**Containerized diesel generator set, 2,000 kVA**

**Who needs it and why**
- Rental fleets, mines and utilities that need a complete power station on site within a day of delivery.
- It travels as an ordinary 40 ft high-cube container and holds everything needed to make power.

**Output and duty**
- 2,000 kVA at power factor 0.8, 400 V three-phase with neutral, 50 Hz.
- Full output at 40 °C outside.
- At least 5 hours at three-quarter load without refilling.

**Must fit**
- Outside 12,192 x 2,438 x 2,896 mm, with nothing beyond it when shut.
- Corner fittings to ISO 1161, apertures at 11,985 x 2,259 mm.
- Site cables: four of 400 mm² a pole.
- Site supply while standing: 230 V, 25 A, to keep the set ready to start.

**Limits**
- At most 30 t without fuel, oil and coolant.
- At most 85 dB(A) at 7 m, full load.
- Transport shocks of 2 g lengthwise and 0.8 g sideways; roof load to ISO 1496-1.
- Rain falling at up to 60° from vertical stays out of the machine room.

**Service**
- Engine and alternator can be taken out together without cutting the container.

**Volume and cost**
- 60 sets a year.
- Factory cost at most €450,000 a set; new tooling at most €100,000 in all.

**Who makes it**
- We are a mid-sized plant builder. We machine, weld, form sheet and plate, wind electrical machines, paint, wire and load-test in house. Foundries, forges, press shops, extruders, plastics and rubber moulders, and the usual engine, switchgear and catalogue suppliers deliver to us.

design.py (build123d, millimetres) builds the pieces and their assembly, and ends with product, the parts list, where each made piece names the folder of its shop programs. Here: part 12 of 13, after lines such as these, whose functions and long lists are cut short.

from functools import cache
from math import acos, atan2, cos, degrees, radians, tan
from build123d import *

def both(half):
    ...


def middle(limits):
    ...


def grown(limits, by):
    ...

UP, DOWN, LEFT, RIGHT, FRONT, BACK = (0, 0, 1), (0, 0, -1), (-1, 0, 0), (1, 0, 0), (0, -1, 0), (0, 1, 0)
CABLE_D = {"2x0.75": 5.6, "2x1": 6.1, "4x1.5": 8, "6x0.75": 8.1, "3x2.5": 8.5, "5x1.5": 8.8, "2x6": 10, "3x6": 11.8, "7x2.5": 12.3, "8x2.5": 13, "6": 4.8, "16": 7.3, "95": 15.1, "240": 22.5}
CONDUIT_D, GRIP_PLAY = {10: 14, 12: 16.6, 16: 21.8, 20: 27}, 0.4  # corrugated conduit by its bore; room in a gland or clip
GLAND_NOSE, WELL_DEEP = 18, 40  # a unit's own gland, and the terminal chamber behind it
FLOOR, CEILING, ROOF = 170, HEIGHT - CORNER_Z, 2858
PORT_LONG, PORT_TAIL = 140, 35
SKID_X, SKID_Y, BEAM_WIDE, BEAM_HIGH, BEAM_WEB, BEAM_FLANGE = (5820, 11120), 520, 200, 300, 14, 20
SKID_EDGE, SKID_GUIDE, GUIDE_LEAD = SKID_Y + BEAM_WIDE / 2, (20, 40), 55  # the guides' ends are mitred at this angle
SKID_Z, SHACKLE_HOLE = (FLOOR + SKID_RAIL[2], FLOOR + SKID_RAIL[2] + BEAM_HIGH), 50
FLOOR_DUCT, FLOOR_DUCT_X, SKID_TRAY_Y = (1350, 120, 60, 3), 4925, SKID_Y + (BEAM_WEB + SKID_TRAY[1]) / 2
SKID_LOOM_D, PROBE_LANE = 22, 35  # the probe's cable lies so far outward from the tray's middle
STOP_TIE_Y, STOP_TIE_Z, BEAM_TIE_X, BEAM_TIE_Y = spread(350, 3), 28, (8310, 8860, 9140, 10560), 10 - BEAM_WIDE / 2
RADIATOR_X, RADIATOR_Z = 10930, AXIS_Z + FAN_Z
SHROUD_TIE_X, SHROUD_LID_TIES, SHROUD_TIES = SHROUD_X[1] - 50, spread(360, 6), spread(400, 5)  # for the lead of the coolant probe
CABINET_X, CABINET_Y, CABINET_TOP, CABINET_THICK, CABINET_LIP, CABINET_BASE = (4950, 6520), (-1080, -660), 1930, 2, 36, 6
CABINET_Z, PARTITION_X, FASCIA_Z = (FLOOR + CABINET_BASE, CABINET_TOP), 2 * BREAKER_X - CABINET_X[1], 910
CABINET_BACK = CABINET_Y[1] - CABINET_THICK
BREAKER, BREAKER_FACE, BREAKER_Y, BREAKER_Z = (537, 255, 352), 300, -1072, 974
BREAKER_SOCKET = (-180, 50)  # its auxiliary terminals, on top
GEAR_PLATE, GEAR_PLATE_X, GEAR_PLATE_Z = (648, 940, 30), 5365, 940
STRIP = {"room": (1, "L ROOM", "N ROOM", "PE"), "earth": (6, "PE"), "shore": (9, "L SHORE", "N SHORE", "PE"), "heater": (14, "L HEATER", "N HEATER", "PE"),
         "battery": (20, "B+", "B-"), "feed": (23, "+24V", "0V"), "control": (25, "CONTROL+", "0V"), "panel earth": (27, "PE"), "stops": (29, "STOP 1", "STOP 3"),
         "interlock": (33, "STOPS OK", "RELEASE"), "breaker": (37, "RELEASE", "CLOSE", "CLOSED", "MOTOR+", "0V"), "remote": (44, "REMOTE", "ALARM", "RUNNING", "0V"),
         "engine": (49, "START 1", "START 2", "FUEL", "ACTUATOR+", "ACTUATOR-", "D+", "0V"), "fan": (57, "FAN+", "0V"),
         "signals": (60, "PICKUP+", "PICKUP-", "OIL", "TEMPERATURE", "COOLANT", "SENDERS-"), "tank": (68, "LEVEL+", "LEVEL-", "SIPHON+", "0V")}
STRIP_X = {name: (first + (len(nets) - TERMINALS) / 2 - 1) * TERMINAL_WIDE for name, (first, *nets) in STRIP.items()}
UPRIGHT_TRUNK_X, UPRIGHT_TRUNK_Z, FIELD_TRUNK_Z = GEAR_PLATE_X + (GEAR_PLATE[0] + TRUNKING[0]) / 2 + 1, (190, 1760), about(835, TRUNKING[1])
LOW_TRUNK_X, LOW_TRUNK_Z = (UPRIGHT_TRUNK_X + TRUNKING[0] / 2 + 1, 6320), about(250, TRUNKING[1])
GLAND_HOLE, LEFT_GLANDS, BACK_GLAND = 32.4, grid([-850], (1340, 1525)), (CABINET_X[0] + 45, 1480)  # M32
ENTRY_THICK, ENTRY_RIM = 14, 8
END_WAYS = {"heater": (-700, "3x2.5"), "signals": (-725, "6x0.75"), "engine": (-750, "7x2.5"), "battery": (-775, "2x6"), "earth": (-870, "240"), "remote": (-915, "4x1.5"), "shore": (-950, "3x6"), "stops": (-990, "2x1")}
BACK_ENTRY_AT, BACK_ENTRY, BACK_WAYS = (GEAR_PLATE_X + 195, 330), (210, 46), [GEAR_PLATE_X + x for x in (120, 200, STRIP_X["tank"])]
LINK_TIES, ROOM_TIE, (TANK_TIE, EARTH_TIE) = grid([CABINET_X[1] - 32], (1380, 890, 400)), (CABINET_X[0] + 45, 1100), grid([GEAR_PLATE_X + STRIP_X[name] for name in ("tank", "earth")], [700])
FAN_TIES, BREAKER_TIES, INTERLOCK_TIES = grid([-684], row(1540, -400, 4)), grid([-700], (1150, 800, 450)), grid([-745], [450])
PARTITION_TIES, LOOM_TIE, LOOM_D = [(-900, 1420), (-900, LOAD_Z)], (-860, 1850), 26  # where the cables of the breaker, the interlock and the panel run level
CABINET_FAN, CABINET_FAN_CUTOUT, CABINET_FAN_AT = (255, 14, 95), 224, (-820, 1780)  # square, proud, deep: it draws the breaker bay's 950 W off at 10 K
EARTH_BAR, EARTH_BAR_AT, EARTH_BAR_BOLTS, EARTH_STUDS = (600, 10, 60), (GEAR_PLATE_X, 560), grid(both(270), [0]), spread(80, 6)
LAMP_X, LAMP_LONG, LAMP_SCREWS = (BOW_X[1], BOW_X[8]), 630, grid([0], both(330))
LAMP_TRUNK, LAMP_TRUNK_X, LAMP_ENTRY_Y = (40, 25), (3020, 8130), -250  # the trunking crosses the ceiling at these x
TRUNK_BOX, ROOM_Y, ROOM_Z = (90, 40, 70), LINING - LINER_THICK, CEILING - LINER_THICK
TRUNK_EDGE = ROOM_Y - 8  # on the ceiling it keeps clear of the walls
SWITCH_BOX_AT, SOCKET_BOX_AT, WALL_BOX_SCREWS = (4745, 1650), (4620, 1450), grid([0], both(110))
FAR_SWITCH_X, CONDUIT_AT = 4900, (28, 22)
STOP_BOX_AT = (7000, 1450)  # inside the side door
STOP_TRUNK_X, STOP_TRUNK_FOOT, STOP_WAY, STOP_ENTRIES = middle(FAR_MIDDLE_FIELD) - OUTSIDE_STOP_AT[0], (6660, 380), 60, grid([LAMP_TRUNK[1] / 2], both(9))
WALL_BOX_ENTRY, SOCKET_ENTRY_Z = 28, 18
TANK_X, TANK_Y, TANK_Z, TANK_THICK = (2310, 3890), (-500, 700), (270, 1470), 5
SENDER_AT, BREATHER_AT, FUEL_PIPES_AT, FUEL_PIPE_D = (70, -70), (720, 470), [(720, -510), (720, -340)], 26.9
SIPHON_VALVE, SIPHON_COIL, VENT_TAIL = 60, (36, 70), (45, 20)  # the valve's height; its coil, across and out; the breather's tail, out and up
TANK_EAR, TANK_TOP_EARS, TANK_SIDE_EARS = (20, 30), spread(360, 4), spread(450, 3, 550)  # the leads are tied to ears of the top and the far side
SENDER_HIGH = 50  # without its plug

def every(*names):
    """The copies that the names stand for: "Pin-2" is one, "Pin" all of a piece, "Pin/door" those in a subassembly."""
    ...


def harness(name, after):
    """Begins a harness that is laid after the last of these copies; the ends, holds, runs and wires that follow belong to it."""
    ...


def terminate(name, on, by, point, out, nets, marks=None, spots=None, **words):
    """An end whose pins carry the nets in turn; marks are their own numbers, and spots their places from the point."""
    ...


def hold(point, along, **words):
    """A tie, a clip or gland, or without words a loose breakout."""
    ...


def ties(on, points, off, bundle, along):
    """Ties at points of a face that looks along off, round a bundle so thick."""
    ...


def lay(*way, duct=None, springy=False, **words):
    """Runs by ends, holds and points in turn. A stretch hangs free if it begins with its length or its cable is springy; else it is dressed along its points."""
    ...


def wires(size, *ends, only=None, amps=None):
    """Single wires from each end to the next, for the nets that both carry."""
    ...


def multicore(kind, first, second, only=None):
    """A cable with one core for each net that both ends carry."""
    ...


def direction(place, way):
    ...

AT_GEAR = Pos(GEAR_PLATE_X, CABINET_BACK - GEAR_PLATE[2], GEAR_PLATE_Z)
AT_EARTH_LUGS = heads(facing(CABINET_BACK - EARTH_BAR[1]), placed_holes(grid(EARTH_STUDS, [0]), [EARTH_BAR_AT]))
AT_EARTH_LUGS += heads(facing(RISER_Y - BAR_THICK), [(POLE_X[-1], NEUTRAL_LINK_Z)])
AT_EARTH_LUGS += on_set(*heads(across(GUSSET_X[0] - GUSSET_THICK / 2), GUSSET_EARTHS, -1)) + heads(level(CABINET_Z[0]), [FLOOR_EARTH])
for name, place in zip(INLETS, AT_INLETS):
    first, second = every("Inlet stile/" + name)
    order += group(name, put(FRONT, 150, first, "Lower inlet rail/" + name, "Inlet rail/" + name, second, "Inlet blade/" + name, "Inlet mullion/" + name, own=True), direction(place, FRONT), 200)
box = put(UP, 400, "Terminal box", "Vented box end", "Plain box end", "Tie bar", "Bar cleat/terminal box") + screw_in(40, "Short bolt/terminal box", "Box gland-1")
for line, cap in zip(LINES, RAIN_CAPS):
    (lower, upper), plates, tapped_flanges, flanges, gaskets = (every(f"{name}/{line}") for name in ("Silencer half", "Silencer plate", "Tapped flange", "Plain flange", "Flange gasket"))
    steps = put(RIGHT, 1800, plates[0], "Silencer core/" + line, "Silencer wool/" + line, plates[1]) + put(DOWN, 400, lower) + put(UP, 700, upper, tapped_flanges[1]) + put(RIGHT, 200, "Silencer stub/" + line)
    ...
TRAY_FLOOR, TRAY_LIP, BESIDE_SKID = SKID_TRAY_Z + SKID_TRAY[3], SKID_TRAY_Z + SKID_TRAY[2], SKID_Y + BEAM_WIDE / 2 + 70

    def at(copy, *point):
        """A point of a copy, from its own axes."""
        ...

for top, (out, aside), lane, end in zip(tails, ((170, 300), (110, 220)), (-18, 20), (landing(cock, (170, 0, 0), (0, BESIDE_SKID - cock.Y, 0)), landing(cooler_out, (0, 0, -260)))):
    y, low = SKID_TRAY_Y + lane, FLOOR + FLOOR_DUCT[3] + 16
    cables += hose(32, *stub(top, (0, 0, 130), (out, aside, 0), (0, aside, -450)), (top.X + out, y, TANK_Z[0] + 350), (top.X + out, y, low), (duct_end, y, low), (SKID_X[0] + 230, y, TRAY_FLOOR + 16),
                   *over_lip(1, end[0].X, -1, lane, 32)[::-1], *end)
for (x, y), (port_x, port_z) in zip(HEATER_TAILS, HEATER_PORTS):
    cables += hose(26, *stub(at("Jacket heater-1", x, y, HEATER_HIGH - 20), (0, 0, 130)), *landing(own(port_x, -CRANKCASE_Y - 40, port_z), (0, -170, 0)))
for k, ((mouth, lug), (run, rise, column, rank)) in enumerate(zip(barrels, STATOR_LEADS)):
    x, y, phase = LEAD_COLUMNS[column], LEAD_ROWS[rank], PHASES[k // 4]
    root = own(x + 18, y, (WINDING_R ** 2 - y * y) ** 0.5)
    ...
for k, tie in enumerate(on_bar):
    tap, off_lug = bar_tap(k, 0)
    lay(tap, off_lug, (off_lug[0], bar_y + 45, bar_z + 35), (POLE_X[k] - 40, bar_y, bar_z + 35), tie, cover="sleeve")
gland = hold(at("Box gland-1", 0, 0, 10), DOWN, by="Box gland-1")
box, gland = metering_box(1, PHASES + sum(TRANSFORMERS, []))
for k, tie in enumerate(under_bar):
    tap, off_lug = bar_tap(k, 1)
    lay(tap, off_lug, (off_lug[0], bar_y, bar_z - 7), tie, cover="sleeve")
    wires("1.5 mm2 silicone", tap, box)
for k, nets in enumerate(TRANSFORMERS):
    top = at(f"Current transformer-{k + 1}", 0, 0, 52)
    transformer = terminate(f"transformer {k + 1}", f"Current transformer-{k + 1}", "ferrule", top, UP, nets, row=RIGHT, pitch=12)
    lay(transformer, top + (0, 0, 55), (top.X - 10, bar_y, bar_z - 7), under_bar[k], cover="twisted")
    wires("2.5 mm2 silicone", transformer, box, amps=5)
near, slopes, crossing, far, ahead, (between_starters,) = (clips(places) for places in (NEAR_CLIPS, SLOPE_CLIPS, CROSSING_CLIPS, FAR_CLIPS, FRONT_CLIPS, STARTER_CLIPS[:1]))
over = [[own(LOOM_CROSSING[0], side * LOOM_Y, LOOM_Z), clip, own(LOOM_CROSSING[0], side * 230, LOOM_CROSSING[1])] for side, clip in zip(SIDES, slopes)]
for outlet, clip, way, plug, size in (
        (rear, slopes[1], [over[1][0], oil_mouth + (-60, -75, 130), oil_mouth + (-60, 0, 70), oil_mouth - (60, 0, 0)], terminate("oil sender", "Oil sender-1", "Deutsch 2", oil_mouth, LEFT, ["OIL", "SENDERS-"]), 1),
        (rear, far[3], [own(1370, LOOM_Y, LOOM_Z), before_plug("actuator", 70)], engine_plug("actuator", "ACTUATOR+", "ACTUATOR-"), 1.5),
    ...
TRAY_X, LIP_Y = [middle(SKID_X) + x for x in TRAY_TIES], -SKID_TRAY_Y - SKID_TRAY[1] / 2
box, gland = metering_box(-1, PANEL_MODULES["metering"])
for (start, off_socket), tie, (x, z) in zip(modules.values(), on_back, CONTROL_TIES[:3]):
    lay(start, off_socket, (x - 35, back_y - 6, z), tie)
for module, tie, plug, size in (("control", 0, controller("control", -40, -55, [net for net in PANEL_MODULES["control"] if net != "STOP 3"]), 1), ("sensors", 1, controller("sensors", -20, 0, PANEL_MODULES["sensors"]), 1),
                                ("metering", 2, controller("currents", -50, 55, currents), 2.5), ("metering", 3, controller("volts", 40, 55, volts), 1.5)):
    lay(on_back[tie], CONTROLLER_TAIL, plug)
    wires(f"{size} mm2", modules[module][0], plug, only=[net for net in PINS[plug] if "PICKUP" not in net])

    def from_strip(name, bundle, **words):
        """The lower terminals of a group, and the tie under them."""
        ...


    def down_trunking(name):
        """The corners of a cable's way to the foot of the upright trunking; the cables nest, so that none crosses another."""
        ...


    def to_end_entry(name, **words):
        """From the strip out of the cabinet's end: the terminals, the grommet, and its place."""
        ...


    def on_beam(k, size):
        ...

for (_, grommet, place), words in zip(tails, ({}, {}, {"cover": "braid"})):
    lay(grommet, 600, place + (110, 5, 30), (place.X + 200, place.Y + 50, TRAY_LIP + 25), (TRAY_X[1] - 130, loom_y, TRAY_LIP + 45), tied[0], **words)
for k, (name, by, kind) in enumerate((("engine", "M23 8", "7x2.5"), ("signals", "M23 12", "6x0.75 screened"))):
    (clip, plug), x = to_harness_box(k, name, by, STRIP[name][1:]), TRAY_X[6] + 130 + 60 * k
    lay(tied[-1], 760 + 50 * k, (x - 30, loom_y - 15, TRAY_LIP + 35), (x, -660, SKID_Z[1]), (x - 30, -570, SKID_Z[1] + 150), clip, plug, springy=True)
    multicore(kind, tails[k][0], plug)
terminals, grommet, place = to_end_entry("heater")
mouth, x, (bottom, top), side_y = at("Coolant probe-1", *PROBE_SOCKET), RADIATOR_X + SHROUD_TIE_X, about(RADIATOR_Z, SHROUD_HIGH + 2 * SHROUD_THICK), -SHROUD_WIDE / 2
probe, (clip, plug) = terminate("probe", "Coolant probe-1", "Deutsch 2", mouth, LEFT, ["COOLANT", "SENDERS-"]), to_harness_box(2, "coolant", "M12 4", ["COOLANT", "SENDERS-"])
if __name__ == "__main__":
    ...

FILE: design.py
    lay(probe, 400, (x + 30, mouth.Y - 30, mouth.Z - 40), (x, -60, top + 40), *ties("Shroud lid-2", [(x, y, top) for y in SHROUD_LID_TIES[2::-1]], UP, CABLE_D["2x0.75"], FRONT),
        (x, side_y + 50, top + 12), (x, side_y - 14, top + 12), *ties("Fan shroud-1", [(x, side_y, RADIATOR_Z + z) for z in SHROUD_TIES[::-1]], FRONT, CABLE_D["2x0.75"], DOWN),
        (x, side_y - 14, bottom - 12), (x, side_y + 50, bottom - 12), *ties("Shroud lid-1", [(x, SHROUD_LID_TIES[0], bottom)], DOWN, CABLE_D["2x0.75"], BACK),
        450, (x - 10, -720, bottom - 15), (x - 40, -640, SKID_Z[1] + 60), on_beam(3, "2x0.75"), (BEAM_TIE_X[3] - 50, -SKID_EDGE - 20, SKID_Z[1] + 3), (BEAM_TIE_X[3] - 100, -SKID_EDGE - 20, SKID_Z[1] - 50),
        (TRAY_X[12] + 120, -SKID_TRAY_Y - PROBE_LANE, TRAY_LIP + 20), *ties("Skid tray-1", [(u, -SKID_TRAY_Y - PROBE_LANE, TRAY_FLOOR) for u in TRAY_X[:7:-1]], UP, CABLE_D["2x0.75"], LEFT),
        (TRAY_X[8] - 60, -SKID_TRAY_Y - PROBE_LANE, TRAY_LIP + 35), (BEAM_TIE_X[1] + 100, -SKID_EDGE - 20, SKID_Z[1] - 50), (BEAM_TIE_X[1] + 50, -SKID_EDGE - 20, SKID_Z[1] + 3), on_beam(1, "2x0.75"), 590, clip, plug)
    multicore("2x0.75", probe, plug)

    for name, copy in (("shore", "Shore inlet-1"), ("remote", "Remote connector-1")):
        harness(name.capitalize() + " cable", "Terminal strip")
        (terminals, grommet, place), tail = to_end_entry(name), at(copy, 0, 0, PORT_LONG)
        inlet = terminate(name, copy, "lead", tail, BACK, STRIP[name][1:], row=RIGHT)
        lay(grommet, (tail.X - 20, place.Y, place.Z), inlet, springy=True)
        multicore(END_WAYS[name][1], terminals, inlet)

    def on_partition(points, size, along):
        return ties("Cabinet partition-1", [(PARTITION_X + CABINET_THICK, *point) for point in points], RIGHT, CABLE_D[size], along)

    socket = at("Breaker-1", *BREAKER_SOCKET, BREAKER[2])
    for name, size, aside, upright_ties, level_tie, way, far_end in (
            ("breaker", "5x1.5", 0, BREAKER_TIES, PARTITION_TIES[0], [310, socket + (-80, 10, 100)], ("Breaker-1", "pluggable 5.08 5", socket, UP)),
            ("interlock", "2x1", 14, INTERLOCK_TIES, PARTITION_TIES[1], [145], ("Panel switch-1", "spade 4.8", at("Panel switch-1", 0, 0, 36), BACK))):
        harness(name.capitalize() + " cable", "Low trunking")
        (terminals, tie), down, rising = from_strip(name, CABLE_D[size], after="Terminal strip-1"), down_trunking(name), on_partition(upright_ties[::-1], size, UP)
        device, beside_wall = terminate(name, *far_end, STRIP[name][1:], row=RIGHT, after=far_end[0]), (PARTITION_X + CABINET_THICK + CABLE_D[size] / 2 + 0.5, upright_ties[0][0])
        lay(tie, *down, *[(beside_wall[0] + aside, down[-1].Y, z) for z in (down[-1].Z, LOW_TRUNK_Z[1] + 40)], rising[0], duct="Upright trunking-1")
        lay(*rising, (beside_wall[0] + 5, beside_wall[1] - 40, level_tie[1] - 40), *on_partition([level_tie], size, FRONT), *way, device, springy=True)
        multicore(size, terminals, device)

    # The fuel valve's relay also feeds the cabinet fan and the tank's siphon valve, each by a fuse terminal
    harness("Fan cable", "Low trunking")
    (terminals, tie), down, wall_x = from_strip("fan", CABLE_D["2x1"], after="Terminal strip-1"), down_trunking("fan"), CABINET_X[1] - CABINET_THICK
    socket, rising = at("Cabinet fan-1", -30, 90, 0.5 - CABINET_FAN_CUTOUT / 2), ties("Cabinet body-1", [(wall_x, *point) for point in FAN_TIES[::-1]], LEFT, CABLE_D["2x1"], UP)
    fan = terminate("fan", "Cabinet fan-1", "pluggable 5.08 2", socket, DOWN, STRIP["fan"][1:], row=RIGHT, after="Cabinet fan-1")
    lay(tie, *down, (wall_x - 90, down[-1].Y, down[-1].Z), (wall_x - 4, down[-1].Y + 10, down[-1].Z + 20), rising[0], duct="Upright trunking-1")
    lay(*rising, 140, fan, springy=True)
    multicore("2x1", terminals, fan)

    # Tank: by its ears, the floor duct and the skid's stop to the cabinet's back
    harness("Tank loom", "@fuel tank")
    (terminals, tie), conduit, ear_x = from_strip("tank", 6), CONDUIT_D[12], TANK_X[1] + TANK_EAR[0] / 2
    head, coil = at("Level sender-1", 0, 0, SENDER_HIGH), at("Siphon valve-1", -SIPHON_COIL[1], 0, SIPHON_VALVE / 2)
    sender, valve = terminate("level sender", "Level sender-1", "M12 4", head, UP, ["LEVEL+", "LEVEL-"]), terminate("siphon valve", "Siphon valve-1", "Deutsch 2", coil, LEFT, ["SIPHON+", "0V"])
    on_top = ties("Tank top-1", [(ear_x, middle(TANK_Y) + y, TANK_Z[1]) for y in TANK_TOP_EARS], UP, conduit, BACK)
    top_z, side_y, (lane_y, lane_z), stop_x = TANK_Z[1] + conduit / 2 + 1, TANK_Y[1] + conduit / 2, (SKID_TRAY_Y + 47, FLOOR + conduit / 2 + 1), SKID_X[0] - SKID_GUIDE[0]
    lay(valve, coil - (90, 0, 0), (coil.X - 90, TANK_Y[0] - 20, top_z + 20), (ear_x, TANK_Y[0] - 20, top_z), *on_top[:3], cover="conduit 10")
    lay(sender, head + (0, 0, 100), head + (160, 25, 90), (ear_x - 10, middle(TANK_Y), top_z + 15), on_top[2], springy=True, cover="conduit 10")
    down_side = ties("Tank trough-1", [(ear_x, TANK_Y[1], TANK_Z[0] + z) for z in TANK_SIDE_EARS[::-1]], BACK, conduit, DOWN)
    on_stop, grommet = ties("Skid stop-1", [(stop_x, y, FLOOR + STOP_TIE_Z + 5) for y in STOP_TIE_Y[::-1]], LEFT, conduit, FRONT), Vector(BACK_WAYS[2], CABINET_Y[1] + (ENTRY_THICK - ENTRY_RIM) / 2, BACK_ENTRY_AT[1])
    gland = hold(grommet, FRONT, by="Back entry-1")
    over_vent = [(ear_x, middle(TANK_Y) + BREATHER_AT[1] + y, top_z + z) for y, z in ((-130, 0), (-30, 40), (15, 40))]
    lay(on_top[2], *over_vent, on_top[3], (ear_x, side_y + 25, top_z), *down_side, cover="conduit 12")
    lay(down_side[-1], (ear_x, side_y, lane_z), (ear_x + 280, lane_y, lane_z), *[(stop_x - conduit / 2, y, lane_z) for y in (lane_y, STOP_TIE_Y[-1] + 100)], on_stop[0], duct="Floor duct-1", cover="conduit 12")
    lay(*on_stop, (stop_x - conduit / 2, STOP_TIE_Y[0] - 70, FLOOR + STOP_TIE_Z + 5), grommet + (0, 80, 0), gland, cover="conduit 12")
    lay(gland, grommet - (0, 45, 0), (grommet.X, grommet.Y - 45, EARTH_BAR_AT[1] + 50), *ties("Cabinet body-1", [(TANK_TIE[0], CABINET_BACK, TANK_TIE[1])], FRONT, 7, UP),
        *[(grommet.X, CABINET_BACK - 15, z) for z in grown(FIELD_TRUNK_Z, 10)], (grommet.X, AT_GEAR.position.Y - 7, GEAR_PLATE_Z - 10), tie, cover="braid")
    wires("0.75 mm2", sender, terminals, valve)

    # Stop buttons outside the cabinet: to the box inside the side door, and on over the ceiling to the far wall
    harness("Stop cable", "Terminal strip")
    wall_y, ceiling_z = TRUNK_EDGE - 6, ROOM_Z - LAMP_TRUNK[1] / 2

    def stop_box(k, nets):
        point = at("Stop box-1", WELL_DEEP - 36, *STOP_ENTRIES[k])
        return (STOP_TRUNK_X, -wall_y, point.Z), terminate("stop box", "Stop box-1", "ferrule", point, LEFT, nets, row=UP, pitch=5)

    (terminals, grommet, place), (corner, box) = to_end_entry("stops"), stop_box(0, ["STOP 1", "STOP 3"])
    lay(grommet, place + (50, 0, 0), *[(x, -wall_y, STOP_TRUNK_FOOT[1]) for x in (STOP_TRUNK_FOOT[0] - 35, STOP_TRUNK_X)], corner, box, duct="Stop box-1")
    multicore("2x1", terminals, box)
    harness("Outside stop", "Tapping screw/stop box")
    corner, box = stop_box(1, ["STOP 2", "STOP 3"])
    button = terminate("outside stop", "Outside stop button-1", "ferrule", at("Outside stop button-1", 0, 0, -45), FRONT, ["STOP 2", "STOP 3"], row=RIGHT, pitch=10)
    lay(box, corner, *[(STOP_TRUNK_X, y, ceiling_z + 4) for y in both(wall_y)], (STOP_TRUNK_X, wall_y, STOP_BOX_AT[1]), button, duct="Lamp trunking-1")
    multicore("2x1 silicone", box, button)

    # Socket and lamps, from the loop terminals of the near switch's box, which take three wires each; three cores to the far switch make the pair two-way
    harness("Room feed", "Socket box")
    ROOM, (terminals, tie), (gland_y, gland_z) = STRIP["room"][1:], from_strip("room", CABLE_D["3x2.5"]), LEFT_GLANDS[0]
    gland, entry_mouth = hold(at("Cabinet gland-2", 0, 0, 10), LEFT, by="Cabinet gland-2"), at("Light switch-2", 0, WALL_BOX_ENTRY, -43)
    switch = terminate("switch feed", "Light switch-2", "screw", entry_mouth + (0, 0, WELL_DEEP), DOWN, ROOM, row=RIGHT, pitch=5)
    lay(tie, (GEAR_PLATE_X + STRIP_X["room"], AT_GEAR.position.Y - 5, GEAR_PLATE_Z - 35), (ROOM_TIE[0], AT_GEAR.position.Y - 5, GEAR_PLATE_Z - 35),
        *ties("Cabinet body-1", [(ROOM_TIE[0], CABINET_BACK, ROOM_TIE[1])], FRONT, CABLE_D["3x2.5"], UP), (ROOM_TIE[0], CABINET_BACK - 5, ROOM_TIE[1] + 60), (CABINET_X[0] + 60, gland_y, gland_z), gland, springy=True)
    lay(gland, (CABINET_X[0] - 105, gland_y, gland_z), entry_mouth + (50, 140, -400), entry_mouth - (0, 0, 400), switch, springy=True, cover="conduit 20")
    multicore("3x2.5", terminals, switch)
    harness("Room socket", "Socket box")
    switch = terminate("switch to socket", "Light switch-2", "screw", at("Light switch-2", WELL_DEEP - 43, WALL_BOX_ENTRY, SOCKET_ENTRY_Z), LEFT, ROOM, row=UP, pitch=5)
    socket = terminate("socket", "Socket box-1", "screw", at("Socket box-1", 0, WALL_BOX_ENTRY, 95 - WELL_DEEP), UP, ROOM, row=RIGHT, pitch=5)
    lay(switch, (SOCKET_BOX_AT[0], WALL_BOX_ENTRY - ROOM_Y, SWITCH_BOX_AT[1] + SOCKET_ENTRY_Z), socket, springy=True, cover="conduit 16")
    multicore("3x2.5", switch, socket)
    harness("Lighting", "Lamp/inlet lamp")
    LIGHT, TWO_WAY, corner_y = ["L LAMPS", "N ROOM", "PE"], ["L ROOM", "L COMMON", "L LAMPS", "PE"], TRUNK_EDGE - TRUNK_BOX[1] / 2
    (far_foot, near_foot), (inlet_x, engine_x) = (at(copy, *CONDUIT_AT, 43 - WELL_DEEP) for copy in every("Light switch")), LAMP_TRUNK_X
    near = terminate("near switch", "Light switch-2", "screw", near_foot, UP, LIGHT + TWO_WAY[:2], row=RIGHT, pitch=3.5)
    far = terminate("far switch", "Light switch-1", "screw", far_foot, UP, TWO_WAY, row=RIGHT, pitch=3.5)
    lamps = [terminate(f"lamp {k}", f"Lamp-{k}", "spring", (x + side * (45 - WELL_DEEP), LAMP_ENTRY_Y, ceiling_z), (side, 0, 0), LIGHT, row=BACK, pitch=4) for k, x, side in zip((1, 2), LAMP_X, (1, -1))]
    head, tee = hold((near_foot.X, near_foot.Y, ROOM_Z - TRUNK_BOX[2] - 50), UP), hold((inlet_x, LAMP_ENTRY_Y - 70, ceiling_z), BACK)
    lay(near, head, duct="Light switch-2")
    for start, corners, finish in ((head, [(near_foot.X, -corner_y), (inlet_x, -corner_y)], tee), (tee, [(inlet_x, LAMP_ENTRY_Y)], lamps[0]), (tee, [(inlet_x, corner_y), (far_foot.X, far_foot.Y)], far),
                                   (head, [(near_foot.X, -corner_y), (engine_x, -corner_y), (engine_x, LAMP_ENTRY_Y)], lamps[1])):
        lay(start, *[(x, y, ceiling_z) for x, y in corners], finish, duct="Lamp trunking-1")
    multicore("4x1.5 silicone", near, far)
    for lamp in lamps:
        multicore("3x1.5 silicone", near, lamp)

    # Earth: from the earth bar to the strip's rail, the container's floor, the middle port, where the site's electrode is plugged in, the stator by two leads,
    # and the N line bar: this link comes out where the site earths the star point
    def earth_lug(k, out, size=240, **words):
        """The lug under an earth bolt, and the point of the cable's axis over that bolt."""
        place = AT_EARTH_LUGS[k]
        return terminate(f"lug {k + 1}", every("Earth bolt", "Long earth bolt")[len(EARTH_BAR_BOLTS) + k], "ring M10", place.position, out, ["PE"], row=direction(place, UP), mm2=size, **words), (place * Pos(0, 0, 12)).position

    harness("Earth leads", "Low trunking")
    (terminals, tie), (strip_lug, over) = from_strip("earth", 6, after="Terminal strip-1"), earth_lug(0, UP, 10)
    lay(tie, (EARTH_TIE[0], AT_GEAR.position.Y - 4, FIELD_TRUNK_Z[0] - 15), *ties("Cabinet body-1", [(EARTH_TIE[0], CABINET_BACK, EARTH_TIE[1])], FRONT, 6, DOWN), over + (0, 8, 55), strip_lug)
    wires("10 mm2", terminals, strip_lug)
    (floor, site, link), neutral, base = (earth_lug(k, DOWN) for k in (1, 2, 3)), earth_lug(6, RIGHT), earth_lug(9, BACK, after="Long earth bolt-1")
